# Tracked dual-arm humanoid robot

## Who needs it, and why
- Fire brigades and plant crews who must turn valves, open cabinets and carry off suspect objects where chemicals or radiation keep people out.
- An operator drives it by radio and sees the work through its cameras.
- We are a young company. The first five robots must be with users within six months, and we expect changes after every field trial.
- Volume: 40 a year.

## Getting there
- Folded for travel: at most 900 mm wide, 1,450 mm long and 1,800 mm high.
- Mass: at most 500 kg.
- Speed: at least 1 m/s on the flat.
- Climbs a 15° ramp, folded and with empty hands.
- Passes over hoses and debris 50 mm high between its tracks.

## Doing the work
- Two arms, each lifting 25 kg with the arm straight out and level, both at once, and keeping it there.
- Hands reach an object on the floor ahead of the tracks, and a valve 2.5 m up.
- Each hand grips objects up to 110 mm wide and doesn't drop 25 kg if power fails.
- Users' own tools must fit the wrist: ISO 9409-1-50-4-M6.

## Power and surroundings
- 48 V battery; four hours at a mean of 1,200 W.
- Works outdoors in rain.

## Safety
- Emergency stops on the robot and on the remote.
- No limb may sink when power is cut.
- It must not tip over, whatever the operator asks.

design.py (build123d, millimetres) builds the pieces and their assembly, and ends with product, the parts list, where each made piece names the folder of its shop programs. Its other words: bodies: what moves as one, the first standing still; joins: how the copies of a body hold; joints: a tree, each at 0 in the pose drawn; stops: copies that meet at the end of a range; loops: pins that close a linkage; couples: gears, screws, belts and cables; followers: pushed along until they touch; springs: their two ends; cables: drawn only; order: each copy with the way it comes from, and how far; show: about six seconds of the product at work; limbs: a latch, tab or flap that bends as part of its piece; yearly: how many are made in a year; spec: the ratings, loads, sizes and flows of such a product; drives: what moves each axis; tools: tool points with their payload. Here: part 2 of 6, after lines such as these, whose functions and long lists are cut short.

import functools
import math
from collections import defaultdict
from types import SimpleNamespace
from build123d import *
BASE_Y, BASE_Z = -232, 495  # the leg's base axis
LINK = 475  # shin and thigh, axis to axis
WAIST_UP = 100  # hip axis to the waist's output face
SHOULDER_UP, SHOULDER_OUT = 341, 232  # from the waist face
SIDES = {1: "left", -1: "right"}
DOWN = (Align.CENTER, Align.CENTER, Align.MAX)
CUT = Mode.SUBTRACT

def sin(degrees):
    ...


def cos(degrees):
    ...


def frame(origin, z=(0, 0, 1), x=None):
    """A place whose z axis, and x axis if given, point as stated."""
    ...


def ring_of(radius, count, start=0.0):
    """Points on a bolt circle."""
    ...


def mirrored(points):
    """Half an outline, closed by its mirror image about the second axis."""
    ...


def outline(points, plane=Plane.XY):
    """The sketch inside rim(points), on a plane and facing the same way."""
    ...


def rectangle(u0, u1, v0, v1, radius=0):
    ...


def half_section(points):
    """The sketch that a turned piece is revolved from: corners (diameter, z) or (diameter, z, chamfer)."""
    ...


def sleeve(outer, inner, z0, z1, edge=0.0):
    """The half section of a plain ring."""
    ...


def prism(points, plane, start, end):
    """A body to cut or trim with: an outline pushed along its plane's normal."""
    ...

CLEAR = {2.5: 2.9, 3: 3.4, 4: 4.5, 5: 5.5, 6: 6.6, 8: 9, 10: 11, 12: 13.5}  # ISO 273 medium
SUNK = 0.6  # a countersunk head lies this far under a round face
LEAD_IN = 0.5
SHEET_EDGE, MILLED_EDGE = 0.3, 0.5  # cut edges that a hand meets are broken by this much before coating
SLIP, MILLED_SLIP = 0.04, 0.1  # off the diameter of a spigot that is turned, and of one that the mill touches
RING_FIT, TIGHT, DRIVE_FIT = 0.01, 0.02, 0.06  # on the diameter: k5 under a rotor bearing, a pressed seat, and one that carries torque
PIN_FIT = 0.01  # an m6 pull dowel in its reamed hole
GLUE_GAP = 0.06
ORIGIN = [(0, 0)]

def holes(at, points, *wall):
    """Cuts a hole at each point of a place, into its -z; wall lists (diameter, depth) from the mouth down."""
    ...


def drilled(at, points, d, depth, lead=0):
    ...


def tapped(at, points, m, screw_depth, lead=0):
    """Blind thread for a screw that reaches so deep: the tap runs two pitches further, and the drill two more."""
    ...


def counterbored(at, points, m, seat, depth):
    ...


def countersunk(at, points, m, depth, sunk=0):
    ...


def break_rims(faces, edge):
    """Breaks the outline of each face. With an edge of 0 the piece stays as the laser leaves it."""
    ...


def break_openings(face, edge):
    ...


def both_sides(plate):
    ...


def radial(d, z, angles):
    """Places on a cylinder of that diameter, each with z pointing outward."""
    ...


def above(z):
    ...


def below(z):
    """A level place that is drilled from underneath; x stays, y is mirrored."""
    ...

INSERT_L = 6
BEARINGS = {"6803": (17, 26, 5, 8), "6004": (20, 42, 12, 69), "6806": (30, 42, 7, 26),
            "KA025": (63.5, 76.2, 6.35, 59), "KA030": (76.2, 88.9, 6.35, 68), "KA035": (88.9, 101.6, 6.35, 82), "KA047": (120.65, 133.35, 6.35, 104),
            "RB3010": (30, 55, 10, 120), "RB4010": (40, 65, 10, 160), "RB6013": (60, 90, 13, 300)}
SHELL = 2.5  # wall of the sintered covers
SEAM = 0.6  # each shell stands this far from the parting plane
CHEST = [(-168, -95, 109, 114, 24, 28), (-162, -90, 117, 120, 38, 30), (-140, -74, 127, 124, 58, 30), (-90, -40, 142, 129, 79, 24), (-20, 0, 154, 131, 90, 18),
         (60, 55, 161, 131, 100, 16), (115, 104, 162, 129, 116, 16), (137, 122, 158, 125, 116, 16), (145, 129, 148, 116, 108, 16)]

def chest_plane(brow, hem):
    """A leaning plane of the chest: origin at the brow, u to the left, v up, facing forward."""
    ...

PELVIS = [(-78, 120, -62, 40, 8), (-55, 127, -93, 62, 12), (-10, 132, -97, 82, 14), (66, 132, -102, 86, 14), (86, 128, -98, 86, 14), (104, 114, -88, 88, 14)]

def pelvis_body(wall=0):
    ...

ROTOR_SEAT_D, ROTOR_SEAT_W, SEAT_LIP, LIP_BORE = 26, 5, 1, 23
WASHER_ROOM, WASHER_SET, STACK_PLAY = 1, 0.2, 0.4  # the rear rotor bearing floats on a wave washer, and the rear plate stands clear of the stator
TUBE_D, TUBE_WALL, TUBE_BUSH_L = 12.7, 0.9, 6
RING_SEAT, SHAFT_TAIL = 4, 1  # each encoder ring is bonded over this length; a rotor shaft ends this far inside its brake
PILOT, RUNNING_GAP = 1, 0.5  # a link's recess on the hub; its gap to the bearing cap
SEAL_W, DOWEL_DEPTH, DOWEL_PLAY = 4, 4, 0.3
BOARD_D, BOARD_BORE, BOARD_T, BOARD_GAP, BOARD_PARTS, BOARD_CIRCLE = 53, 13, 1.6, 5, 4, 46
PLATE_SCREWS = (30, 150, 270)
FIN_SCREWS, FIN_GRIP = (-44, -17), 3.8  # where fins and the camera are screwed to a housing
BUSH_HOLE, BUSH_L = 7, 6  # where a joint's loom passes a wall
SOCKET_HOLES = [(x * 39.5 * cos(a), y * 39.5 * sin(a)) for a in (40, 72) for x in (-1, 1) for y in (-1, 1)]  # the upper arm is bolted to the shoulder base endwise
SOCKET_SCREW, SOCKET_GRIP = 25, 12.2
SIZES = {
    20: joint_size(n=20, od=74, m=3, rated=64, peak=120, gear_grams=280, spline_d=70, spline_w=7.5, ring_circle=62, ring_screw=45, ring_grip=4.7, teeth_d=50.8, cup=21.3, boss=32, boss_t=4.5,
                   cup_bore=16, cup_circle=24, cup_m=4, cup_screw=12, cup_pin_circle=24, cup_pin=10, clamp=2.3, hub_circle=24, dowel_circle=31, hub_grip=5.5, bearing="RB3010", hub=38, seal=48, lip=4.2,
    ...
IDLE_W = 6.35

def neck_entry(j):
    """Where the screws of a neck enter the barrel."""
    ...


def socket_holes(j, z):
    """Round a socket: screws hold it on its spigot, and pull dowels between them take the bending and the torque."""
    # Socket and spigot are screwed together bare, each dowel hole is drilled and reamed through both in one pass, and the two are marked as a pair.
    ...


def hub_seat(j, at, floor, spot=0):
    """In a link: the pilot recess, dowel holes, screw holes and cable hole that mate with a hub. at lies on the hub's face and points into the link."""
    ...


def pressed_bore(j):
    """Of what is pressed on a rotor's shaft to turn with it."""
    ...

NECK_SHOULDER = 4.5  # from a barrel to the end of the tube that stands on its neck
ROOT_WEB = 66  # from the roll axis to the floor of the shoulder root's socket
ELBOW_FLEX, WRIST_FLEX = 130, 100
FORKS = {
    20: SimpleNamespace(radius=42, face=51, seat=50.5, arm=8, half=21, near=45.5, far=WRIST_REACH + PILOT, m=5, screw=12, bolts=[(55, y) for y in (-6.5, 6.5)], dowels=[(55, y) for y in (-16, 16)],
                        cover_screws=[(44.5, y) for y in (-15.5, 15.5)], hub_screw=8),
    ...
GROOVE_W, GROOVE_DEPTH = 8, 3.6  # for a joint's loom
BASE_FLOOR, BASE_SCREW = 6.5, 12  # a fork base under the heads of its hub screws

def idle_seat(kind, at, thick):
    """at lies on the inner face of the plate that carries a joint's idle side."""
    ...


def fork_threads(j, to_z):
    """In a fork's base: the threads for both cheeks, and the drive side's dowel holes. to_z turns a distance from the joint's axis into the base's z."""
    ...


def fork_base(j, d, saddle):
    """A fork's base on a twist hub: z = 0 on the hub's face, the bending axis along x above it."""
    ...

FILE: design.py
def make_elbow_base():
    j, f = SIZES[25], FORKS[25]
    lean, clear = 180 - ELBOW_FLEX, SIZES[20].od / 2 + 1.5
    front = lambda y: (y, (clear + y * cos(lean)) / sin(lean))  # the forearm lies along this line when the elbow is shut
    groove = [(GROOVE_W / 2, front(GROOVE_W / 2)[1]), (GROOVE_W / 2, f.near + 6.5), (-GROOVE_W / 2, f.near + 6.5), (-GROOVE_W / 2, f.near)]
    return fork_base(j, j.od, [(50, -5), front(50), front(GROOVE_W / 2), *groove[1:], (-26, f.near - 4, 40), (-50, f.near - 9), (-50, -5)])


def make_wrist_base():
    j, f = SIZES[20], FORKS[20]
    groove = [(GROOVE_W / 2, f.near), (GROOVE_W / 2, f.near + 4.5), (-GROOVE_W / 2, f.near + 4.5), (-GROOVE_W / 2, f.near)]
    return fork_base(j, 2 * math.hypot(j.gap, f.half - 1), [(50, -5), (50, f.near + 2), (22, f.near), *groove, (-22, f.near), (-50, f.near + 2), (-50, -5)])


def spigot(j, z, bore, slip=SLIP):
    """Half section of the spigot that a twist housing is pushed on, from its shoulder at z."""
    return [(j.motor - slip, z), (j.motor - slip, z + j.spigot, LEAD_IN), (bore, z + j.spigot)]


def spigot_threads(j, z, at=Location()):
    """And, between the threads, the reamed holes for the dowels."""
    wall, (d, length) = (j.od - j.motor) / 2, j.pin
    tapped([at * p for p in radial(j.motor - SLIP, z, j.spigot_angles)], ORIGIN, j.spigot_m, j.spigot_screw + SUNK - wall, 0.5)
    drilled([at * p for p in radial(j.motor - SLIP, z, j.pin_angles)], ORIGIN, d - PIN_FIT, length + SUNK - wall + 1, 0.5)


def make_shoulder_base():
    """z runs down the arm from the roll axis, which lies along x."""
    j, tube, f = SIZES[32], SIZES[25], FORKS[32]
    bore = 36
    with BuildPart() as base:
        extrude(outline([(x * j.gap, y * f.half, 3) if k else (x * 22, y * tube.od / 2, 20) for x, y, k in ((1, -1, 1), (1, 1, 1), (1, 1, 0), (-1, 1, 0), (-1, 1, 1), (-1, -1, 1), (-1, -1, 0), (1, -1, 0))], Plane.XY.offset(f.near)), f.far - f.near)
        revolve(half_section([(bore, f.far), *spigot(tube, f.far, bore, MILLED_SLIP)]), Axis.Z)
        drilled(above(f.far), ORIGIN, bore, f.far - f.near)
        extrude(outline(rectangle(-GROOVE_W / 2, GROOVE_W / 2, f.near, f.near + 4.5), Plane.YZ), j.gap, both=True, mode=CUT)
        counterbored(below(f.near), SOCKET_HOLES, tube.spigot_m, f.far - f.near - SOCKET_SCREW + SOCKET_GRIP, f.far - f.near)
        fork_threads(j, lambda x: x)
    return base.part


NECK_SCREW = {20: 16, 25: 16, 32: 20}


def neck_holes(j):
    return [(x, y) for x in (-j.neck_at, j.neck_at) for y in (-j.neck_at, j.neck_at)]


def neck_seat(j):
    return neck_entry(j) - j.neck_grip + NECK_SCREW[j.n]


def saddle(j, top):
    """Fits a neck (along z) to its barrel (along x), with a groove for the cable and four screws."""
    with BuildSketch(Plane.YZ, mode=Mode.PRIVATE) as fit:
        Circle(j.od / 2)
        add(outline(rectangle(-GROOVE_W / 2, GROOVE_W / 2, 0, j.od / 2 + GROOVE_DEPTH)))
    extrude(fit.sketch, j.od, both=True, mode=CUT)
    counterbored(above(top), neck_holes(j), j.neck_m, top - neck_seat(j), top)


def make_neck(j):
    """Carries a size 20 twist housing on the barrel of elbow or wrist."""
    tube, bore = SIZES[20], 24
    horn, shoulder = {20: 14, 25: 28}[j.n], j.od / 2 + NECK_SHOULDER
    with BuildPart() as neck:
        revolve(half_section([(bore, horn), (tube.od, horn, LEAD_IN), (tube.od, shoulder, 0.3), *spigot(tube, shoulder, bore)]), Axis.Z)
        saddle(j, shoulder + tube.spigot)
        spigot_threads(tube, shoulder + tube.spigot / 2)
    return neck.part


def make_shoulder_root():
    """Carries the roll barrel; its socket is pushed over the shoulder flange."""
    j, bore, horn = SIZES[32], 30, 22
    end = ROOT_WEB + j.spigot
    with BuildPart() as root:
        revolve(half_section([(bore, horn), (j.od, horn, LEAD_IN), (j.od, end, LEAD_IN), (j.motor, end, LEAD_IN), (j.motor, ROOT_WEB), (bore, ROOT_WEB)]), Axis.Z)
        saddle(j, ROOT_WEB)
        socket_holes(j, end - j.spigot / 2)
    return root.part


FLANGE_FLOOR, FLANGE_SCREW = 7.5, 16


def make_shoulder_flange():
    j = SIZES[32]
    top = j.spigot - PILOT
    with BuildPart() as flange:
        revolve(sleeve(j.motor - SLIP, 0, -PILOT, top, LEAD_IN), Axis.Z)
        hub_seat(j, above(0), FLANGE_FLOOR, top - FLANGE_FLOOR)
        spigot_threads(j, j.spigot / 2 - PILOT)
    return flange.part


FIN_HIGH, FIN_SEAT = 7.5, 2.2


def fin_body(j, rows):
    """A pad on the +x side of a twist housing; rows are (z, half width, height)."""
    r = j.od / 2
    loft([outline([(r - 14, -half - 2), (r + high, 6 - half, 3), (r + high, half - 6, 3), (r - 14, half + 2)], Plane.XY.offset(z)) for z, half, high in rows], ruled=True)
    revolve(sleeve(j.od, 0, j.rear - 1, j.front), Axis.Z, mode=CUT)
    counterbored([p for z in FIN_SCREWS for p in radial(j.od + 52, z, [0])], ORIGIN, 3, 26 - FIN_SEAT, 27)


def make_fin(j):
    wide = 0.27 * j.od
    with BuildPart() as fin:
        fin_body(j, [(j.rear + 0.5, wide - 2, FIN_HIGH - 2), (j.rear + 5, wide, FIN_HIGH), (-12, wide - 1, FIN_HIGH - 1.5), (22, wide - 8, 1.2)])
    return fin.part


CONDUIT_D, CONDUIT_GRIP, CONDUIT_BOSS = 15, 18, 34
COLLET_D, COLLET_L, CLIP_W = 19.4, 10, 7  # each end of the conduit is squeezed in a slit collet by a hose clip
CONDUIT_MOUTH = frame((SIZES[20].od / 2 + 3, 0, -7), (sin(35), 0, -cos(35))) * above(CONDUIT_BOSS)


def collet_bore(mouth, depth):
    """The conduit's seat, and four slits that let its mouth close."""
    holes(mouth, ORIGIN, (CONDUIT_D + 1.4, 0), (CONDUIT_D - 0.2, 0.8), (CONDUIT_D - 0.2, COLLET_L - 1), (CONDUIT_D + 0.4, COLLET_L - 1), (CONDUIT_D + 0.4, depth))
    add([prism(rectangle(-COLLET_D / 2 - 0.2, COLLET_D / 2 + 0.2, -0.6, 0.6), Plane(mouth * Rot(0, 0, turn)), 1 - COLLET_L, 0) for turn in (45, 135)], mode=CUT)


def make_conduit_clip():
    """z = 0 at the collet's mouth; the worm's housing lies on +x."""
    with BuildPart() as clip:
        revolve(sleeve(COLLET_D + 1.4, COLLET_D, -1 - CLIP_W, -1), Axis.Z)
        extrude(outline(rectangle(COLLET_D / 2 + 0.3, COLLET_D / 2 + 6, -7, 7, 2), Plane.XY.offset(-1)), -CLIP_W)
    return clip.part


def make_conduit_socket():
    """Takes the end of the outer conduit, on the inner side of the forearm."""
    j = SIZES[20]
    with BuildPart() as socket:
        add(CONDUIT_MOUTH * Solid.revolve(sleeve(COLLET_D, 0, -CONDUIT_BOSS, 0, LEAD_IN), 360, Axis.Z))
        fin_body(j, [(-54, 14, 1.5), (-46, 17, 4), (-9, 17, 6), (-1, 14, 2)])
        collet_bore(CONDUIT_MOUTH, CONDUIT_GRIP + 5)
        drilled(CONDUIT_MOUTH * frame((0, 0, -2.5 - CONDUIT_GRIP), (0, 1, 0)), ORIGIN, 4, 20, 20)  # the camera's lead comes out here
    return socket.part


CAMERA = (90, 25, 22)  # depth camera: length, height, depth
CAMERA_SCREWS, CAMERA_LEADS = [(-40, 0), (40, 0)], [(-32, 0), (32, 0)]
CAMERA_OUT, CAMERA_AHEAD, CAMERA_TILT = 84, 26, 18  # on the tool roll housing: it looks over the palm's rim, between the fingers
WRIST_CAMERA = frame((CAMERA_OUT, 0, CAMERA_AHEAD), (-sin(CAMERA_TILT), 0, cos(CAMERA_TILT)), (0, 1, 0))


def make_depth_camera():
    """Looks along +z from its back at z = 0."""
    length, high, deep = CAMERA
    with BuildPart() as camera:
        with BuildSketch():
            SlotOverall(length, high)
        extrude(amount=deep)
        chamfer(camera.edges().group_by(Axis.Z)[-1], 1.5)
        with BuildSketch(Plane.XY.offset(deep)):
            SlotOverall(length - 10, high - 10)
        extrude(amount=-0.6, mode=CUT)
        drilled(above(deep), [(-28, 0), (-12, 0), (20, 0), (32, 0)], 8, 1.8)
        drilled(below(0), CAMERA_SCREWS, 3, 7)
    return camera.part


def make_camera_case():
    """On the +x side of the tool roll housing."""
    j, (length, high, deep) = SIZES[20], CAMERA
    back = Plane(WRIST_CAMERA)
    with BuildPart() as case:
        extrude(outline(rectangle(-length / 2 - 6, length / 2 + 6, -high / 2 - 2.5, high / 2 + 2.5, 9), back.offset(-4)), deep + 3)
        chamfer(case.edges().group_by(Axis(back.origin, back.z_dir))[0], 1.2)
        extrude(outline(rectangle(-22, 22, FIN_SCREWS[0] - 5, 16, 5), Plane.YZ.offset(31)), 11)  # its saddle ends in a land on both sides
        extrude(outline([(34, -11), (42, -11), (CAMERA_OUT + 6, CAMERA_AHEAD - 1), (CAMERA_OUT - 13, CAMERA_AHEAD + 2), (42, 16), (34, 16)], Plane.XZ), 15, both=True)
        revolve(sleeve(j.od, 0, j.rear, j.front), Axis.Z, mode=CUT)
        extrude(outline(rectangle(-length / 2 - 0.3, length / 2 + 0.3, -high / 2 - 0.3, high / 2 + 0.3, high / 2), back), deep, mode=CUT)
        counterbored([p for z in FIN_SCREWS for p in radial(j.od + 60, z, [0])], ORIGIN, 3, 30 - FIN_SEAT, 31)
        drilled(back.location, CAMERA_SCREWS, CLEAR[3], 4)
        drilled(back.location, CAMERA_LEADS, 5, 4)
    return case.part


# ---------------------------------------------------------------- grippers; z runs from the tool face to the fingertips
TOOL_FLANGE, TOOL_D, TOOL_RING = 15, 80, 4
TOOL_CIRCLE, TOOL_PILOT, TOOL_FACE = 50, 31.5, 63  # ISO 9409-1-50-4-M6
TOOL_SKIRT = 2.5  # up to here the flange is wider, and covers the screws of the bearing cap
TOOL_HOLES, TOOL_DOWEL = ring_of(TOOL_CIRCLE / 2, 4, 45), [(TOOL_CIRCLE / 2, 0)]
PLUG_Z, SOCKET_NOSE = 9, 7
HAND_D, HAND_BORE, HAND_FLOOR, HAND_L, HAND_LEAD, HAND_PLUG = 72, 66, 5, 67, 48, 40
PALM_SPIGOT, PALM_PLATE, PALM_HALF, PALM_TOP, JAW_W = 9, 3, 16, 124, 17.6
PALM_SCREWS = (30, 150, 210, 330)
OUTER_PIVOT, INNER_PIVOT, PIN_D = (31, 90), (13, 116), 5
FINGER_LINK, FINGER_OPEN, FINGER_SWING, CRANK, CRANK_NECK, NOSE_D = 72, 52, 56.8, 18, 7, 10
NUT_TOP, NUT_FOOT = 10.5, -7.5  # the crosshead, from the middle of its jaws: the upper jaw takes the grip
TIP_L, TIP_FACE, TIP_W = 40, 5.4, 24
PAD = (22, 14, 1.5)
HANDLE_R, HANDLE_AT, HANDLE_DEPTH = 12.5, 15, 4  # the seat across each blade, which closes under a handle
HAND_MOTOR_D, HAND_MOTOR_L, HAND_MOTOR_HUB, LEAD_SCREW = 57, 50, 24, 10
HAND_MOTOR_HOLES = [p for p in ring_of(25, 6) if abs(p[1]) > PALM_HALF]
THRUST, THRUST_Z = (24, 10, 4), 1  # needle thrust bearing AXK 1024 between two AS washers, on the servo's hub
HAND_MOTOR_Z, BRIDGE_Z, BRIDGE_HALF, SCREW_BUSH = HAND_L - 7, 113, 6.5, (10, 8, 8)  # the palm's bridge carries the lead screw's far end
CRANK_RISE = CRANK * sin(FINGER_SWING / 2)
KNUCKLE = (FINGER_LINK * sin(FINGER_OPEN), FINGER_LINK * cos(FINGER_OPEN))
PALM_SLOT = JAW_W + 0.2


def make_tool_flange():
    j = SIZES[20]
    with BuildPart() as flange:
        revolve(half_section([(TUBE_D, -PILOT), (j.od - 2, -PILOT, LEAD_IN), (j.od - 2, TOOL_SKIRT, LEAD_IN), (TOOL_FACE, TOOL_SKIRT), (TOOL_FACE, TOOL_FLANGE), (TOOL_PILOT, TOOL_FLANGE, 0.3), (TOOL_PILOT, BASE_FLOOR), (TUBE_D, BASE_FLOOR)]), Axis.Z)
        hub_seat(j, above(0), BASE_FLOOR)
        tapped(above(TOOL_FLANGE), TOOL_HOLES, 6, 7)
        drilled(above(TOOL_FLANGE) * Rot(0, 0, -90), TOOL_DOWEL, 6.01, 7)  # H7: the tool's dowel slides in
        tapped(radial(TOOL_FACE, PLUG_Z, [90]), ORIGIN, 8, 7, 0.5)
        drilled(radial(TOOL_FACE, PLUG_Z, [90]), ORIGIN, 4, (TOOL_FACE - TOOL_PILOT) / 2 + 1)  # the loom's way to the socket
    return flange.part


def make_tool_socket():
    """M8 panel socket; its thread points along -z."""
    with BuildPart() as socket:
        revolve(half_section([(0, -7), (8, -7), (8, 0), (11, 0), (11, 2), (8, 2), (8, SOCKET_NOSE), (0, SOCKET_NOSE)]), Axis.Z)
    return socket.part


def make_tool_plug():
    """Angled M8 plug on the hand's lead; its nut goes on the socket."""
    with BuildPart() as plug:
        revolve(half_section([(0, SOCKET_NOSE), (8, SOCKET_NOSE), (8, 2.5), (11, 2.5), (11, 9), (9, 9), (9, 12), (0, 12)]), Axis.Z)
        extrude(outline(rectangle(-5.5, 12, -5.5, 5.5, 3), Plane.XY.offset(11)), 11)
    return plug.part


def make_coupling_ring():
    """The bright ring between flange and hand; it pilots both."""
    with BuildPart() as ring:
        revolve(half_section([(22, -3), (TOOL_PILOT - SLIP, -3, 0.3), (TOOL_PILOT - SLIP, 0), (TOOL_D, 0, LEAD_IN), (TOOL_D, TOOL_RING + 1.5, LEAD_IN), (HAND_D + SLIP, TOOL_RING + 1.5), (HAND_D + SLIP, TOOL_RING), (22, TOOL_RING)]), Axis.Z)
        drilled(above(TOOL_RING), TOOL_HOLES, CLEAR[6], TOOL_RING)
        drilled(above(TOOL_RING), TOOL_DOWEL, 6.1, TOOL_RING)
    return ring.part


def make_hand_body():
    floor = TOOL_RING + HAND_FLOOR
    with BuildPart() as body:
        revolve(half_section([(22, TOOL_RING), (HAND_D, TOOL_RING, 0.3), (HAND_D, HAND_L, 0.3), (HAND_BORE, HAND_L, LEAD_IN), (HAND_BORE, floor), (22, floor)]), Axis.Z)
        countersunk(above(floor), TOOL_HOLES, 6, HAND_FLOOR)
        drilled(above(floor), TOOL_DOWEL, 6 - TIGHT, HAND_FLOOR)
        countersunk(radial(HAND_D, HAND_L - PALM_SPIGOT / 2, PALM_SCREWS), ORIGIN, 3, 5, SUNK)
        drilled(radial(HAND_D, HAND_LEAD, [180]), ORIGIN, BUSH_HOLE, 5, 1)
        drilled(radial(HAND_D, HAND_PLUG, [90]), ORIGIN, 5, 5, 1)  # the bright screw on its front closes the way to the servo's service port
    return body.part


THUMB_ROOT = HAND_L + PALM_PLATE + 3
THUMB_SCREWS = [(x, THUMB_ROOT + 8) for x in (-6, 6)]


def make_palm():
    (ox, oz), ix = OUTER_PIVOT, INNER_PIVOT[0]
    root, motor, way = HAND_L + PALM_PLATE, HAND_MOTOR_Z, LEAD_SCREW + 2
    with BuildPart() as palm:
        revolve(half_section([(0, HAND_L - PALM_SPIGOT), (HAND_BORE - SLIP, HAND_L - PALM_SPIGOT, LEAD_IN), (HAND_BORE - SLIP, HAND_L), (HAND_D + 8, HAND_L, LEAD_IN), (HAND_D + 8, root), (0, root)]), Axis.Z)
        extrude(outline(mirrored([(ox + 5, root), (ox + 5, oz + 5, 6), (ix + 5, PALM_TOP, 8)]), Plane.XZ), PALM_HALF, both=True)
        extrude(outline(rectangle(-PALM_SLOT / 2, PALM_SLOT / 2, root, BRIDGE_Z, 4.2), Plane.YZ), HAND_D, both=True, mode=CUT)
        for s in SIDES:
            extrude(outline(rectangle(-PALM_SLOT / 2, PALM_SLOT / 2, BRIDGE_Z - 5, PALM_TOP), Plane.YZ.offset(s * BRIDGE_HALF)), s * HAND_D, mode=CUT)
        drilled(below(HAND_L - PALM_SPIGOT), ORIGIN, HAND_MOTOR_D + MILLED_SLIP, motor - HAND_L + PALM_SPIGOT)
        holes(below(motor), ORIGIN, (THRUST[0] + 0.5, 0), (THRUST[0] + 0.5, THRUST_Z + THRUST[2]), (way, THRUST_Z + THRUST[2]), (way, root - motor + 1))
        drilled(above(PALM_TOP), ORIGIN, SCREW_BUSH[0], PALM_TOP - BRIDGE_Z + 1)
        counterbored(above(root), HAND_MOTOR_HOLES, 3, 3.2, root - motor)
        tapped(radial(HAND_BORE - SLIP, HAND_L - PALM_SPIGOT / 2, PALM_SCREWS), ORIGIN, 3, 8 + SUNK - (HAND_D - HAND_BORE) / 2, 0.5)
        side = frame((0, -PALM_HALF, 0), (0, -1, 0))
        drilled(side, [(s * x, z) for s in (-1, 1) for x, z in (OUTER_PIVOT, INNER_PIVOT)], PIN_D - TIGHT, 2 * PALM_HALF)
        drilled(side, THUMB_SCREWS, 4, 2 * PALM_HALF)
    return palm.part


def make_hand_motor():
    """Planetary servo with its drive; the lead screw stands on its face at z = 0."""
    room = HAND_MOTOR_HUB + 0.1
    with BuildPart() as motor:
        revolve(half_section([(0, -HAND_MOTOR_L), (HAND_MOTOR_D, -HAND_MOTOR_L, 1), (HAND_MOTOR_D, 0, LEAD_IN), (room, 0), (room, -8.1), (0, -8.1)]), Axis.Z)
        drilled(above(0), HAND_MOTOR_HOLES, 3, 7)
    return motor.part


def make_thrust_race():
    """The lower washer and the needle cage, which turn with the screw."""
    outside, bore, high = THRUST
    with BuildPart() as race:
        revolve(sleeve(outside, bore + 0.05, 0, high - 1), Axis.Z)
    return race.part


def make_thrust_washer():
    outside, bore, high = THRUST
    with BuildPart() as washer:
        revolve(sleeve(outside, bore + 0.2, high - 1, high), Axis.Z)
    return washer.part


THREAD_L = BRIDGE_Z - HAND_MOTOR_Z - 0.5


def make_hand_screw():
    _, bore, length = SCREW_BUSH
    end = THREAD_L + length + 1
    with BuildPart() as screw:
        revolve(half_section([(0, -8), (HAND_MOTOR_HUB, -8), (HAND_MOTOR_HUB, THRUST_Z), (LEAD_SCREW, THRUST_Z), (LEAD_SCREW, THREAD_L, 0.8), (bore - 0.04, THREAD_L), (bore - 0.04, end, LEAD_IN), (0, end)]), Axis.Z)
    return screw.part


def make_screw_bush():
    outside, bore, length = SCREW_BUSH
    with BuildPart() as bush:
        revolve(sleeve(outside + TIGHT, bore, 0, length, 0.2), Axis.Z)
    return bush.part


def make_crosshead():
    """The nut that works both fingers: each crank's nose rides in one of its jaws. z = 0 is the jaws' middle."""
    jaw, tip, root = NOSE_D / 2 + 0.04, OUTER_PIVOT[0] - CRANK + 2.8, OUTER_PIVOT[0] - CRANK - NOSE_D / 2 - 0.5
    with BuildPart() as nut:
        extrude(outline(mirrored([(tip, NUT_FOOT), (tip, -jaw), (root, -jaw, 4.5), (root, jaw, 4.5), (tip, jaw), (tip, NUT_TOP)]), Plane.XZ), JAW_W / 2, both=True)
        drilled(above(NUT_TOP), ORIGIN, LEAD_SCREW, NUT_TOP - NUT_FOOT)
    return nut.part


def finger_link(crank):
    """Pivot at the origin, knuckle on +x."""
    with BuildPart() as link:
        with BuildSketch() as shape:
            with Locations((FINGER_LINK / 2, 0)):
                SlotCenterToCenter(FINGER_LINK, 11)
            if crank:
                angle = 90 + FINGER_OPEN - FINGER_SWING / 2
                with Locations(Location((0, 0, 0), (0, 0, angle))):
                    Rectangle(CRANK, CRANK_NECK, align=(Align.MIN, Align.CENTER))
                    with Locations((CRANK, 0)):
                        Circle(NOSE_D / 2)
                fillet(shape.vertices().filter_by(lambda v: v.Y > 1 and abs(abs(v.Y * cos(angle) - v.X * sin(angle)) - CRANK_NECK / 2) < 1e-4), 2.5)
        extrude(amount=JAW_W / 2, both=True)
        drilled(above(JAW_W / 2), [(0, 0), (FINGER_LINK, 0)], PIN_D + 0.03, JAW_W)
    return link.part


def make_crank_link():
    return finger_link(True)


def make_guide_link():
    return finger_link(False)


def make_fingertip():
    """A clevis on both links, with the blade that grips. Origin at the inner knuckle; x outward, y along the finger."""
    dx, dy = OUTER_PIVOT[0] - INNER_PIVOT[0], OUTER_PIVOT[1] - INNER_PIVOT[1]
    with BuildPart() as tip:
        extrude(outline([(-TIP_FACE, TIP_L), (-TIP_FACE, -3, 4), (dx - 2, dy - 9, 5), (dx + 9, dy - 1, 5), (9, 10, 8), (1, 22, 20), (2.5 - TIP_FACE, TIP_L, 1)]), TIP_W / 2, both=True)
        extrude(outline(rectangle(-20, 40, -40, 7), Plane.XY), PALM_SLOT / 2, both=True, mode=CUT)
        drilled(above(TIP_W / 2), [(HANDLE_DEPTH - TIP_FACE - HANDLE_R, HANDLE_AT)], 2 * HANDLE_R, TIP_W)
        drilled(above(TIP_W / 2), [(0, 0), (dx, dy)], PIN_D - TIGHT, TIP_W)
    return tip.part


def make_finger_pad():
    with BuildPart() as pad:
        with BuildSketch():
            RectangleRounded(*PAD[:2], 2)
        extrude(amount=PAD[2])
    return pad.part


def make_thumb():
    """The left hand's third finger, a fixed hook for switches and handles. x away from the palm, y along the hand."""
    with BuildPart() as thumb:
        extrude(outline([(0, 0), (7, 0, 2), (7, 17, 5), (54, 30, 6), (48, 62, 2), (36, 62, 1), (36, 58, 1), (44, 56, 4.2), (44, 39, 5), (0, 32)], Plane((0, THUMB_ROOT, 0))), 11, both=True)
        drilled(frame((7, 0, 0), (1, 0, 0), (0, 0, 1)), [(x, -z) for x, z in THUMB_SCREWS], CLEAR[4], 7)
    return thumb.part


# ---------------------------------------------------------------- leg and waist joints, three sizes
# Across the leg: the inner link (base bracket, thigh) carries the joint's case, the outer link (shin, pelvis) its output.
INNER_PLATE, OUTER_PLATE = (68, 83), (85.5, 101.5)
LEG_RATIO, CASE_FLANGE = 161, 10
MOST_MOMENT = 1200  # N m at base and knee: the safety controller's limit
LEG_TUBE, LEG_SHAFT, LEG_SEAT, LEG_SEAT_W, LEG_WALL, LEG_PILOT = 126, 30, 42, 7, 8, 50
LEG_FRONT = 2.5  # the housing's front wall stands this far inside the reducer's case
LEG_BORE, LEG_CABLE_TUBE, LEG_MOTOR_RING, LEG_OUTPUT_RING = 23.5, 22.225, (56, 46), 45  # the waist's tube carries trunk and data cable, a quarter full
LEG_IDLE, LEG_TUBE_SEAT = "KA047", LEG_TUBE + 0.12
PANEL_T, PANEL_RIM = 3, 8  # side covers lie flush in the plates
WEB_T, WEB_FLANGE, WEB_BOLT, WEB_SEAT = 6.35, 38, 24, 5.8
TRUNK_HOLE, TRUNK_LANE, TRUNK_ANGLES, MOTOR_LEADS = 18, -57, (0, 120), 240  # where the trunk enters and leaves a housing, and where the motor's leads pass the brake
TRUNK = [(4.7, -4.4), (3, 0), (4.7, 4.4)]  # side by side, diameter and place: a core of 6 mm2, the bus pair, the other core
PLUG_FIT, SEAL_FIT = 0.4, 1.2  # rubber over its hole: a plug only has to stay in, a sealing grommet is squeezed by an eighth of its wall
DATA = 7  # four pairs for Ethernet and two for the upper stop button
WAIST_END, WAIST_GRIP = -92, 15
WAIST_HOLES = [(x * 70 * cos(a), y * 70 * sin(a)) for a in (67.5, 82.5) for x in (-1, 1) for y in (-1, 1)]  # a driver reaches these before and behind the shoulder joints


def leg_size(**given):
    j = SimpleNamespace(motor=115, coil=6.5, air_gap=87, drum=72, brake_d=96, shaft=LEG_SHAFT, bore=LEG_BORE, tube=LEG_CABLE_TUBE, board_circle=88, proud=2,
                        motor_ring=LEG_MOTOR_RING, output_ring=LEG_OUTPUT_RING, **given)
    j.brake_w = 16 + 4 * j.discs
    j.zero = INNER_PLATE[0] - j.case_l  # where the joint's z = 0 lies
    j.face = OUTER_PLATE[0] - j.zero
    j.stack_top = LEG_FRONT - LEG_WALL - 0.5 - j.coil
    j.stack_end = j.stack_top - j.stack
    j.plate = j.stack_end - j.coil - 0.5
    j.brake_top = j.plate - LEG_WALL
    j.brake_end = j.brake_top - j.brake_w
    j.board = j.brake_end - BOARD_GAP
    j.board_holes = ring_of(j.board_circle / 2, 3, 60)
    circle = ring_of(j.n / 2 - 7.5, 12, 15)
    j.own_holes, j.case_holes = circle[::3], [p for k, p in enumerate(circle) if k % 3]
    j.hub_holes = ring_of(j.hub / 2 - 10, 12, 15)
    return j


LEG_SIZES = {155: leg_size(n=155, case_l=38, case_screw=60, rated=460, peak=1150, gear_grams=5300, pilot=126, hub=110, stack=25, torque=4.3, motor_grams=(924, 367), discs=1, brake=12),  # hip and waist
             160: leg_size(n=160, case_l=48, case_screw=70, rated=720, peak=1800, gear_grams=7600, pilot=131, hub=115, stack=50, torque=8.2, motor_grams=(1472, 683), discs=2, brake=22),  # knee: the wide, three-crank kind
             185: leg_size(n=185, case_l=38, case_screw=60, rated=780, peak=1950, gear_grams=8400, pilot=156, hub=136, stack=50, torque=8.2, motor_grams=(1472, 683), discs=2, brake=22)}  # base
BASE, KNEE, HIP = LEG_SIZES[185], LEG_SIZES[160], LEG_SIZES[155]


def make_reducer_case(j):
    top, room = INNER_PLATE[1] - j.zero, j.hub + 0.1
    with BuildPart() as case:
        revolve(half_section([(j.n, 0, LEAD_IN), (j.n, j.case_l, LEAD_IN), (j.pilot - SLIP, j.case_l), (j.pilot - SLIP, top, LEAD_IN), (room, top), (room, 3), (j.pilot, 3), (j.pilot, 0)]), Axis.Z)
        drilled(above(j.case_l), j.case_holes, CLEAR[8], j.case_l)
        drilled(below(0), [(x, -y) for x, y in j.own_holes], 6, 14)
    return case.part


def make_reducer_output(j):
    with BuildPart() as output:
        revolve(half_section([(j.hub, 4), (j.hub, j.face, LEAD_IN), (LEG_PILOT - SLIP, j.face), (LEG_PILOT - SLIP, j.face + 3, LEAD_IN), (j.tube + 0.1, j.face + 3, 1), (j.tube + 0.1, 32), (44.1, 32), (44.1, 4)]), Axis.Z)
        drilled(above(j.face), j.hub_holes, 8, 16)
    return output.part


def make_reducer_input(j):
    with BuildPart() as eccentric:
        revolve(half_section([(pressed_bore(j), LEG_FRONT - SEAT_LIP), (LEG_SHAFT + 3, LEG_FRONT - SEAT_LIP), (LEG_SHAFT + 3, 4), (44, 4), (44, 31), (pressed_bore(j), 31)]), Axis.Z)
    return eccentric.part


def motor_room(j, end):
    """Reducer pilot, front wall, coil room and stator seat, from the front to the rear."""
    lip, back = LEG_FRONT - SEAT_LIP, LEG_FRONT - LEG_WALL
    return [(j.n, 0, LEAD_IN), (j.pilot - SLIP, 0), (j.pilot - SLIP, LEG_FRONT, LEAD_IN), (LEG_SEAT - 4, LEG_FRONT), (LEG_SEAT - 4, lip), (LEG_SEAT, lip), (LEG_SEAT, back, 0.3),
            (j.motor - 3.5, back), (j.motor - 3.5, j.stack_top), (j.motor, j.stack_top), (j.motor, end, LEAD_IN)]

def make_motor_housing(j):
    seat = -OUTER_PLATE[0] - j.zero
    idle = BEARINGS[LEG_IDLE][0] + TIGHT
    with BuildPart() as housing:
        revolve(half_section([*motor_room(j, seat - IDLE_W), (idle, seat - IDLE_W, LEAD_IN), (idle, seat), (idle + 3, seat), (idle + 3, seat + 1),
                              (LEG_TUBE - SLIP, seat + 1, LEAD_IN), (LEG_TUBE - SLIP, -CASE_FLANGE), (j.n, -CASE_FLANGE, LEAD_IN)]), Axis.Z)
        drilled(above(0), j.case_holes, CLEAR[8], CASE_FLANGE)
        drilled(above(0), j.own_holes, CLEAR[6], CASE_FLANGE)
        countersunk(radial(LEG_TUBE, j.plate - LEG_WALL / 2, PLATE_SCREWS), ORIGIN, 4, 7, SUNK)
        drilled(radial(LEG_TUBE, TRUNK_LANE - j.zero, TRUNK_ANGLES), ORIGIN, TRUNK_HOLE, 8, 1)
    return housing.part


def make_waist_housing():
    """The hip's drive, stood upright: its output is on the pelvis, and the spine is bolted to this housing's end."""
    with BuildPart() as housing:
        revolve(half_section([*motor_room(HIP, WAIST_END), (HIP.n, WAIST_END, LEAD_IN)]), Axis.Z)
        tapped(above(0), HIP.case_holes, 8, 12)
        tapped(below(WAIST_END), WAIST_HOLES, 8, WAIST_GRIP)
        countersunk(radial(HIP.n, HIP.plate - LEG_WALL / 2, PLATE_SCREWS), ORIGIN, 4, (HIP.n - HIP.motor) / 2 + 1, SUNK)
    return housing.part


def make_motor_shaft(j):
    drum, tail, d, shoulder = j.drum - GLUE_GAP, j.brake_end + SHAFT_TAIL, LEG_SHAFT + RING_FIT, LEG_SHAFT + 3
    front, rear = LEG_FRONT - LEG_WALL, j.plate + WASHER_ROOM
    with BuildPart() as shaft:
        revolve(half_section([(j.bore, tail), (d, tail, LEAD_IN), (d, rear), (shoulder, rear), (shoulder, j.stack_end), (drum, j.stack_end, LEAD_IN), (drum, j.stack_top + j.proud),
                              (drum + 4, j.stack_top + j.proud), (drum + 4, j.stack_top + 4), (shoulder, j.stack_top + 4), (shoulder, front), (d, front), (d, 30, LEAD_IN), (j.bore, 30)]), Axis.Z)
    return shaft.part


def make_brake_plate(j):
    od, seat, skirt = j.motor - SLIP, j.plate - LEG_SEAT_W, j.stack_end - STACK_PLAY
    with BuildPart() as plate:
        revolve(half_section([(od, skirt, 0.3), (j.motor - 3.5, skirt), (j.motor - 3.5, j.plate), (LEG_SEAT, j.plate, 0.3), (LEG_SEAT, seat), (LEG_SEAT - 4, seat), (LEG_SEAT - 4, j.brake_top), (od, j.brake_top, 0.3)]), Axis.Z)
        drilled(above(j.plate), j.board_holes, 3, LEG_WALL)
        tapped(radial(od, j.plate - LEG_WALL / 2, PLATE_SCREWS), ORIGIN, 4, 7.1, 0.5)
        drilled(above(j.plate) * Rot(0, 0, MOTOR_LEADS), [(j.motor / 2 - 7, 0)], 7, LEG_WALL)
        drilled([above(j.stack_end) * Rot(0, 0, a) for a in TRUNK_ANGLES], [(od / 2, 0)], 20, j.stack_end - j.brake_top)  # in the knee, the trunk enters here
    return plate.part


def make_trunk_grommet():
    """Shuts a hole of a leg joint's housing, on +x, and grips the trunk's three cables."""
    mouth = radial(LEG_TUBE + 4, 0, [0])[0]
    with BuildPart() as plug:
        revolve(sleeve(LEG_TUBE + 3, LEG_TUBE - SLIP, -TRUNK_HOLE, TRUNK_HOLE), Axis.Z)
        add(mouth * Solid.make_cylinder(TRUNK_HOLE / 2 + 1.5, 6).moved(above(-6)), mode=Mode.INTERSECT)
        add(mouth * Solid.revolve(half_section([(0, -1.6), (TRUNK_HOLE + SEAL_FIT, -1.6), (TRUNK_HOLE + SEAL_FIT, -6, SEAL_FIT), (0, -6)]), 360, Axis.Z))
        for d, place in TRUNK:
            drilled(mouth, [(0, place)], d, 8)
    return plug.part


LEG_DRIVE_D, LEG_DRIVE_BORE, LEG_DRIVE_T = 96, 24, 3


def make_leg_drive():
    """Round servo drive with both encoder read heads on its underside."""
    with BuildPart() as unit:
        revolve(half_section([(LEG_DRIVE_BORE, 0), (LEG_DRIVE_D, 0), (LEG_DRIVE_D, LEG_DRIVE_T), (78, LEG_DRIVE_T), (78, 11, 1), (LEG_DRIVE_BORE, 11, 2)]), Axis.Z)
        drilled(above(LEG_DRIVE_T), HIP.board_holes, CLEAR[3], LEG_DRIVE_T)
    return unit.part


# ---------------------------------------------------------------- leg links; x along the link, y to its upper side, z across the robot
SHIN_R, KNEE_R, THIGH_R, BRACKET_R, CHEEK_R = 101, 81, 79, 93, 74
SHIN_UNDER, THIGH_UNDER, THIGH_TOP, BELLY = 52, 67, 72, 246
SHIN_SLOPE = math.degrees(math.asin((SHIN_R - KNEE_R) / LINK))
THIGH_SLOPE = math.degrees(math.atan((THIGH_R - THIGH_TOP) / LINK))
APRON_ROOT, APRON_L, APRON_W, APRON_T = 180, 300, 2 * OUTER_PLATE[0] - 3, 3
# A web is a channel between two side plates: its place (x along it, y outward), its length, where its flanges begin, its bolts.
SHIN_WEBS = {"Shin top web": (Rot(0, 0, -SHIN_SLOPE) * Pos(-15, SHIN_R), APRON_ROOT, 92, (105, 136, 167)), "Shin bottom web": (Pos(385, -SHIN_UNDER) * Rot(0, 0, 180), 255, 0, (22, 92, 163, 233))}
THIGH_WEBS = {"Thigh top web": (Pos(0, THIGH_TOP) * Rot(0, 0, THIGH_SLOPE) * Pos(76, 0), 326, 0, (22, 116, 210, 304)), "Thigh bottom web": (Pos(BELLY, -THIGH_UNDER) * Rot(0, 0, 180), 170, 0, (20, 85, 150))}
SHIN_PANEL_SCREWS = [(-80, 0), (78, 25), (250, 66), (300, -35), (LINK - 74, 8)]
THIGH_PANEL_SCREWS = [(100, 20), (100, -20), (LINK - 100, 20), (LINK - 100, -20)]
PEDESTAL_Z, BRACKET_BOLTS, BRACKET_DOWEL = 385, (-66, -22, 22, 66), (8, 20)
PELVIS_TOP, PELVIS_HALF, PELVIS_BOLTS = (86, WAIST_UP + PILOT), 48, (-34, 34)


def link_outline(r0, r1, band):
    with BuildSketch(mode=Mode.PRIVATE) as sketch:
        Circle(r0)
        with Locations((LINK, 0)):
            Circle(r1)
        add(outline(band))
        fillet(sketch.vertices().filter_by(lambda v: v.Y < r0 - 5 and 0 < v.X < LINK and min(abs(math.hypot(v.X, v.Y) - r0), abs(math.hypot(v.X - LINK, v.Y) - r1)) < 1e-4), 30)
    return sketch.sketch


def shin_outline(inset=0):
    r0, r1 = SHIN_R - inset, KNEE_R - inset
    return link_outline(r0, r1, [(r0 * sin(SHIN_SLOPE), r0 * cos(SHIN_SLOPE)), (0, inset - SHIN_UNDER), (LINK, inset - SHIN_UNDER), (LINK + r1 * sin(SHIN_SLOPE), r1 * cos(SHIN_SLOPE))])


def thigh_outline():
    return link_outline(THIGH_R, THIGH_R, [(0, THIGH_TOP), (0, -THIGH_UNDER), (BELLY + 6, -THIGH_UNDER, 30), (BELLY + 70, -48, 30), (LINK, -48), (LINK, THIGH_R)])


def thigh_window(inset=0):
    return outline([(88 + inset, THIGH_TOP - 7 - inset, 10), (88 + inset, inset + PANEL_RIM - THIGH_UNDER, 10), (BELLY + 4, inset + PANEL_RIM - THIGH_UNDER, 20), (BELLY + 68, inset - 40, 20), (LINK - 88 - inset, inset - 40, 10), (LINK - 88 - inset, THIGH_R - 10 - inset, 10)])


def web_bolts(webs):
    return [tuple((at * Pos(x, -WEB_BOLT)).position)[:2] for at, _, _, bolts in webs.values() for x in bolts]


def channel(web, half, drains=()):
    _, length, start, bolts = web
    with BuildPart() as sheet:
        inner, radius = half - WEB_T, 1.5 * WEB_T
        section = [(-WEB_FLANGE, half), (0, half, radius + WEB_T), (0, -half, radius + WEB_T), (-WEB_FLANGE, -half), (-WEB_FLANGE, -inner), (-WEB_T, -inner, radius), (-WEB_T, inner, radius), (-WEB_FLANGE, inner)]
        extrude(outline(section, Plane.YZ.offset(start)), length - start)
        if start:
            extrude(outline(rectangle(-WEB_T, 0, radius - inner + 1, inner - radius - 1), Plane.YZ), start)
        drilled(above(half), [(x, -WEB_BOLT) for x in bolts], 6, 2 * half)
        for x in drains:
            drilled(frame((x, 0, 0), (0, 1, 0)), ORIGIN, 12, WEB_T)
    return sheet.part


def make_shin_top_web():
    return channel(SHIN_WEBS["Shin top web"], OUTER_PLATE[0])


def make_shin_apron():
    """Bonded on the top web; its free end covers the gap at the knee, and the thigh bends it down in the deepest fold."""
    with BuildPart() as apron:
        extrude(outline(rectangle(0, APRON_L, -APRON_W / 2, APRON_W / 2, 3)), APRON_T)
    return apron.part


def make_shin_bottom_web():
    return channel(SHIN_WEBS["Shin bottom web"], OUTER_PLATE[0])


def make_thigh_top_web(edge=SHEET_EDGE):
    with BuildPart() as web:
        add(channel(THIGH_WEBS["Thigh top web"], INNER_PLATE[0]))
        break_rims(web.faces().filter_by(Axis.X), edge)
    return web.part


def make_thigh_bottom_web():
    return channel(THIGH_WEBS["Thigh bottom web"], INNER_PLATE[0], drains=[120])


def output_seat(j, at, floor):
    """In an outer link's drive plate; at lies on its inner face."""
    drilled(at * below(0), ORIGIN, LEG_PILOT, 3.5)
    counterbored(at * above(floor), j.hub_holes, 8, floor - 4.8, floor)


def tube_seat(at):
    """In an inner link's idle plate, for a motor housing; at lies on its inner face."""
    holes(at * below(0), ORIGIN, (LEG_TUBE_SEAT + 2 * LEAD_IN, 0), (LEG_TUBE_SEAT, LEAD_IN), (LEG_TUBE_SEAT, INNER_PLATE[1] - INNER_PLATE[0]))


def case_seat(j, at):
    """In an inner link's drive plate; at lies on its inner face."""
    thick = INNER_PLATE[1] - INNER_PLATE[0]
    drilled(at * above(thick), ORIGIN, j.pilot, thick)
    drilled(at * above(thick), j.case_holes, 8, thick)


def shin_plate(drive):
    inner, outer = OUTER_PLATE
    floor = outer - PANEL_T
    with BuildPart() as plate:
        extrude(Plane.XY.offset(inner) * shin_outline(), outer - inner)
        chamfer(plate.edges().group_by(Axis.Z)[-1], 5)
        chamfer(plate.edges().group_by(Axis.Z)[0], MILLED_EDGE)
        extrude(Plane.XY.offset(floor) * shin_outline(PANEL_RIM), PANEL_T, mode=CUT)
        break_openings(both_sides(plate)[1], MILLED_EDGE)
        for x0, x1 in ((105, 240), (255, 385)):
            extrude(outline(rectangle(x0, x1, -17, 52, 12), Plane.XY.offset(inner + 5)), outer - inner, mode=CUT)
        counterbored(above(floor), web_bolts(SHIN_WEBS), 6, floor - inner - WEB_SEAT, floor - inner)
        drilled(above(floor), SHIN_PANEL_SCREWS, 4, floor - inner)
        for x, j in ((0, BASE), (LINK, KNEE)):
            if drive:
                output_seat(j, Pos(x, 0, inner), floor - inner)
            else:
                idle_seat(LEG_IDLE, Pos(x, 0, inner), outer - inner)
        if not drive:
            mirror(about=Plane.XY, mode=Mode.REPLACE)
    return plate.part


def make_shin_drive_plate():
    return shin_plate(True)


def make_shin_idle_plate():
    return shin_plate(False)


def thigh_plate(drive):
    inner, outer = INNER_PLATE
    floor = outer - PANEL_T
    with BuildPart() as plate:
        extrude(Plane.XY.offset(inner) * thigh_outline(), outer - inner)
        break_rims(both_sides(plate), MILLED_EDGE)
        extrude(Plane.XY.offset(floor) * thigh_window(), PANEL_T, mode=CUT)
        break_openings(both_sides(plate)[1], MILLED_EDGE)
        for x0, x1 in ((112, 232), (244, 363)):
            extrude(outline(rectangle(x0, x1, -30, 38, 12), Plane.XY.offset(inner + 4)), outer - inner, mode=CUT)
        counterbored(above(floor), web_bolts(THIGH_WEBS), 6, floor - inner - WEB_SEAT, floor - inner)
        drilled(above(floor), THIGH_PANEL_SCREWS, 4, floor - inner)
        for x, j in ((0, HIP), (LINK, KNEE)):
            if drive:
                case_seat(j, Pos(x, 0, inner))
            else:
                tube_seat(Pos(x, 0, inner))
        if not drive:
            mirror(about=Plane.XY, mode=Mode.REPLACE)
    return plate.part


def make_thigh_drive_plate():
    return thigh_plate(True)


def make_thigh_idle_plate():
    return thigh_plate(False)


def side_panel(shape, screws, side):
    """A flat cover whose outer face looks along side."""
    with BuildPart() as panel:
        extrude(shape, PANEL_T)
        countersunk(above(PANEL_T) if side > 0 else below(0), [(x, side * y) for x, y in screws], 4, PANEL_T)
    return panel.part


def make_left_shin_panel():
    return side_panel(shin_outline(PANEL_RIM + 0.4), SHIN_PANEL_SCREWS, 1)


def make_right_shin_panel():
    return side_panel(shin_outline(PANEL_RIM + 0.4), SHIN_PANEL_SCREWS, -1)


def make_left_thigh_panel():
    return side_panel(thigh_window(0.4), THIGH_PANEL_SCREWS, 1)


def make_right_thigh_panel():
    return side_panel(thigh_window(0.4), THIGH_PANEL_SCREWS, -1)


def standing_plate(radius, half, end, thick, bolts, grip):
    """A disc with a foot at y = end, where bolts go into its edge."""
    with BuildSketch(mode=Mode.PRIVATE) as shape:
        Circle(radius)
        add(outline([(-half, 0), (-half, end, 3), (half, end, 3), (half, 0)]))
        fillet(shape.vertices().filter_by(lambda v: abs(math.hypot(v.X, v.Y) - radius) < 1e-4 and abs(abs(v.X) - half) < 1e-4), 15)
    extrude(shape.sketch, thick)
    tapped([frame((x, end, thick / 2), (0, end, 0)) for x in bolts], ORIGIN, 10, grip)


def bracket_cheek(drive):
    thick = INNER_PLATE[1] - INNER_PLATE[0]
    with BuildPart() as cheek:
        standing_plate(BRACKET_R, 80, PEDESTAL_Z - BASE_Z, thick, BRACKET_BOLTS[::3], 16)
        if drive:
            case_seat(BASE, above(0))
        else:
            tube_seat(below(thick))
        drilled(frame((0, PEDESTAL_Z - BASE_Z, thick / 2), (0, -1, 0)), ORIGIN, BRACKET_DOWEL[0] + 0.03, BRACKET_DOWEL[1] / 2 + 1)
        tapped([frame((x, PEDESTAL_Z - BASE_Z, thick / 2), (0, -1, 0)) for x in BRACKET_BOLTS[1:3]], ORIGIN, 10, 11)
    return cheek.part


def make_base_drive_cheek():
    return bracket_cheek(True)


def make_base_idle_cheek():
    return bracket_cheek(False)


def pelvis_cheek(drive):
    thick = OUTER_PLATE[1] - OUTER_PLATE[0]
    with BuildPart() as cheek:
        standing_plate(CHEEK_R, PELVIS_HALF, PELVIS_TOP[0], thick, PELVIS_BOLTS, 15.2)
        if drive:
            output_seat(HIP, above(0), thick)
        else:
            idle_seat(LEG_IDLE, above(0), thick)
    return cheek.part


def make_pelvis_drive_cheek():
    return pelvis_cheek(True)


def make_pelvis_idle_cheek():
    return pelvis_cheek(False)


PELVIS_SCREWS = [(x, y) for x in (-74, 74) for y in (-38, 38)]
PELVIS_PANEL, PELVIS_SEAM = [(-62, 54), (58, 54), (44, -44), (-56, -44)], (1.6, 1)  # the seam round each side's panel: its corners, and its width and depth
PELVIS_BOLT_HOLES = [(s * sum(OUTER_PLATE) / 2, y) for s in SIDES for y in PELVIS_BOLTS]


def make_pelvis_plate():
    """z = 0 on the waist's output face."""
    thick = PELVIS_TOP[1] - PELVIS_TOP[0]
    with BuildPart() as plate:
        with BuildSketch() as shape:
            add(outline(rectangle(-106, 106, -PELVIS_HALF, PELVIS_HALF, 6)))
            Circle(HIP.hub / 2)
            fillet(shape.vertices().filter_by(lambda v: abs(math.hypot(v.X, v.Y) - HIP.hub / 2) < 1e-4 and abs(abs(v.Y) - PELVIS_HALF) < 1e-4), 15)
        extrude(amount=-thick)
        output_seat(HIP, below(0), thick)
        holes(below(-thick), ORIGIN, (24, 0), (22, 1), (22, thick))  # the trunk's mouth
        counterbored(above(0), PELVIS_BOLT_HOLES, 10, 10.2, thick)
        drilled(above(0), PELVIS_SCREWS, 4, thick)
    return plate.part


def make_pelvis_cover():
    """Open behind and round the waist, so that it pulls off forward."""
    top, half, (wide, deep) = PELVIS[-1][0], HIP.pilot / 2 + 2, PELVIS_SEAM
    outer, inner = (prism([(y + math.copysign(k, y), z + math.copysign(k, z), 18 + k) for y, z in PELVIS_PANEL], Plane.YZ, -140, 140) for k in (wide, 0))
    with BuildPart() as cover:
        add(pelvis_body())
        add(outer - inner - pelvis_body(deep), mode=CUT)
        add(pelvis_body(SHELL), mode=CUT)
        extrude(outline([(-120, -52), (-60, -52), (-60, top - SHELL - 0.01), (120, top - SHELL - 0.01), (120, -100), (-120, -100)], Plane.YZ), 107.5, both=True, mode=CUT)
        for p in PELVIS_SCREWS:
            add(Pos(*p) * Solid.revolve(sleeve(BOSS_D, 0, PELVIS_TOP[1], top - 1), 360, Axis.Z))
        drilled(above(top), ORIGIN, 2 * half, SHELL + 1)
        extrude(outline(rectangle(-half, half, 0, 120), Plane.XY.offset(top)), -SHELL - 1, mode=CUT)
        countersunk(above(top), PELVIS_SCREWS, 4, top - PELVIS_TOP[1])
    return cover.part


# ---------------------------------------------------------------- torso frame, about the middle of the shoulder axis
BLOCK_HALF = SHOULDER_OUT - ROOT_WEB - SIZES[32].spigot + PILOT - SIZES[32].face + SIZES[32].rear  # what the two pitch joints leave between them
SPINE_FOOT, SPINE_TOP, BLOCK_FOOT, BLOCK_TOP, BLOCK_BACK = PILOT + HIP.face - WAIST_END - SHOULDER_UP, -76, -60, 58, 57
SPINE_FLANGE, SPINE_BORE = 10, 98
BLOCK_BOLTS, BLOCK_DOWELS = [(0, y) for y in (-40, -24, 24, 40)], [(0, -50), (0, 50)]
SPINE_LEAD, SPINE_LEAD_D = -128, 25  # where the cables leave the spine
FRAME_T, FRAME_BOLTS = 4.76, (-48, -154)
CHEST_BOSSES = [(x, z) for x in (-86, 86) for z in (66, -104)]
ABDOMEN_BOSSES = [(x, z) for x in (-86, 86) for z in (-175, -248)]  # their posts pass on both sides of the waist housing
BOSS_D, BOSS_FLOOR = 14, 5
NECK_PLATE_T, NECK_BOLTS, NECK_LEAD = 3.42, [(0, -35), (0, 35)], 72
COMPUTER_Z, HUB_BOARD_Z, HUB_BOARD, HUB_BOARD_HOLES = 5, -88, (110, 56), [(x, y) for x in (-50, 50) for y in (-23, 23)]
ARM_SOCKET_X = 28  # on the distribution board
UNIT, UNIT_FLANGE = (120, 90), 3  # footprint of the bought electrical boxes
UNIT_HOLES = [(x, y) for x in (-UNIT[0] / 2 - 6, UNIT[0] / 2 + 6) for y in (-32, 32)]


def facing_back(y):
    """A place that looks rearward; its x is the robot's -x, its y is up."""
    return frame((0, y, 0), (0, 1, 0), (-1, 0, 0))


def make_spine():
    """A bell: its foot is bolted on the waist housing, and the shoulder block on its top."""
    d, pilot, flange = 2 * BLOCK_BACK, HIP.motor - SLIP, SPINE_FOOT + SPINE_FLANGE
    with BuildPart() as spine:
        revolve(half_section([(SPINE_BORE, SPINE_FOOT - 4), (pilot, SPINE_FOOT - 4, LEAD_IN), (pilot, SPINE_FOOT), (HIP.n, SPINE_FOOT, LEAD_IN), (HIP.n, flange, LEAD_IN), (d, flange),
                              (d, BLOCK_FOOT, LEAD_IN), (30, BLOCK_FOOT, LEAD_IN), (30, SPINE_TOP, LEAD_IN), (SPINE_BORE, SPINE_TOP)]), Axis.Z)
        drilled(below(SPINE_FOOT), WAIST_HOLES, CLEAR[8], SPINE_FLANGE)
        drilled(above(BLOCK_FOOT), BLOCK_BOLTS, CLEAR[8], BLOCK_FOOT - SPINE_TOP)
        drilled(above(BLOCK_FOOT), BLOCK_DOWELS, 6 - TIGHT, 7)
        drilled(radial(d, FRAME_BOLTS[-1], [90]), ORIGIN, 6, 10, 0.5)
        drilled(radial(d, SPINE_LEAD, [90]), ORIGIN, SPINE_LEAD_D, 12, 1)
    return spine.part


def make_shoulder_block():
    j = SIZES[32]
    with BuildPart() as block:
        extrude(outline(rectangle(-BLOCK_BACK, BLOCK_BACK, BLOCK_FOOT, BLOCK_TOP, 2), Plane.YZ), BLOCK_HALF, both=True)
        for s in SIDES:
            side = frame((0, 0, 0), (s, 0, 0), (0, -1, 0))
            add(side * Solid.revolve(half_section([(0, BLOCK_HALF), *spigot(j, BLOCK_HALF, 0, MILLED_SLIP)]), 360, Axis.Z))
            spigot_threads(j, BLOCK_HALF + j.spigot / 2, side)
        drilled(frame((BLOCK_HALF + j.spigot, 0, 0), (1, 0, 0)), ORIGIN, 44, 2 * (BLOCK_HALF + j.spigot))
        tapped(below(BLOCK_FOOT), BLOCK_BOLTS, 8, 14)
        drilled(below(BLOCK_FOOT), BLOCK_DOWELS, 6.1, 6 + DOWEL_PLAY)
        drilled(below(BLOCK_FOOT), ORIGIN, 12, -BLOCK_FOOT)
        tapped(above(BLOCK_TOP), NECK_BOLTS, 4, 6.6)
        tapped(facing_back(BLOCK_BACK), [(0, z) for z in FRAME_BOLTS[:1]], 6, 7.3)
    return block.part


def make_chest_frame():
    """Flat, seen from behind: it carries the shells, the computer and the distribution board."""
    with BuildPart() as plate:
        extrude(outline(mirrored([(56, -166, 10), (56, -255, 6), (93, -255, 6), (93, 76, 6), (78, 76, 6), (78, BLOCK_TOP - 2, 3)])), FRAME_T)
        top = above(FRAME_T)
        drilled(top, [(0, z) for z in FRAME_BOLTS], CLEAR[6], FRAME_T)
        drilled(top, CHEST_BOSSES + ABDOMEN_BOSSES, 5.2, FRAME_T)
        drilled(top, [(0, SPINE_LEAD)], SPINE_LEAD_D, FRAME_T)
        drilled(top, [(x, y + COMPUTER_Z) for x, y in UNIT_HOLES], 4, FRAME_T)
        drilled(top, [(x, y + HUB_BOARD_Z) for x, y in HUB_BOARD_HOLES], 3, FRAME_T)
    return plate.part


def make_distribution_board():
    with BuildPart() as board:
        with BuildSketch():
            RectangleRounded(*HUB_BOARD, 3)
            with Locations(*HUB_BOARD_HOLES):
                Circle(1.6, mode=CUT)
        extrude(amount=BOARD_T)
    return board.part


def electrical_box(high, fins):
    length, width = UNIT
    with BuildPart() as unit:
        extrude(outline(rectangle(-length / 2 - 12, length / 2 + 12, -width / 2, width / 2, 4)), UNIT_FLANGE)
        extrude(outline(rectangle(-length / 2, length / 2, -width / 2, width / 2, 4)), high)
        with Locations((0, 0, high)):
            with GridLocations(0, 9, 1, fins):
                Box(length - 16, 4.5, 6, align=DOWN, mode=CUT)
        drilled(above(UNIT_FLANGE), UNIT_HOLES, CLEAR[4], UNIT_FLANGE)
    return unit.part


def make_vision_computer():
    return electrical_box(46, 9)


# ---------------------------------------------------------------- chest and abdomen
WINDOW, GLASS_T, CHEST_CAMERA_V = rectangle(-62, 62, -150, -22, 4), 2, -87
TRIM_W = 12
LIGHT_BAR, LIGHT_AT = (92, 11, 7), frame((0, -165.5, 46), (0, -cos(32), sin(32)))
NECK_HALF, NECK_FRONT, NECK_REAR, NECK_CORNER = 72, -122, 98, 22
# Each conduit leaves the back shell at a slant and lies along its side, so that the upper arm swings past it.
PORT_OUT, PORT_DOWN = 25, 20
PORT_D, PORT_DEPTH, PORT_HOOD = CONDUIT_D + 9, 38, 12  # the port's tube; how far back its collet and its hood end
CONDUIT_PORTS = {s: frame((s * 157, 80, 68), (s * sin(PORT_OUT), cos(PORT_OUT) * cos(PORT_DOWN), -cos(PORT_OUT) * sin(PORT_DOWN)), (-s, 0, 0)) for s in SIDES}
FITTING_D = 22
BACK_STOP = chest_plane(*CHEST[-1][:2]).location * Pos(0, -90) * below(0)  # the upper stop button, in the middle of the back
HOSE_EXIT, NECK_HOSE = BACK_STOP * Pos(104, 48), 10  # where the neck's drain hose ends


def neck_opening(inset=0):
    return rectangle(inset - NECK_HALF, NECK_HALF - inset, NECK_FRONT + inset, NECK_REAR - inset, NECK_CORNER - inset)


def chest_front_plane():
    return chest_plane(*CHEST[0][:2])


def bosses(points, side, skin, up=0):
    """Posts from a shell to the chest frame: with inserts in a front shell, with wells for the screws in a back shell."""
    face = facing_back(BLOCK_BACK + FRAME_T * (side > 0)) * Pos(0, up)
    for p in points:
        add(face * Pos(*p) * Solid.make_cylinder(BOSS_D / 2, 260, Plane((0, 0, 0), z_dir=(0, 0, side))) & skin)
    if side < 0:
        drilled(face, points, 5, INSERT_L + 3)
    else:
        counterbored(face * above(120), points, 4, 120 - BOSS_FLOOR, 120)


def half_of(side):
    return prism(rectangle(-400, 400, side * SEAM, side * 400), Plane.XY, -400, 400)
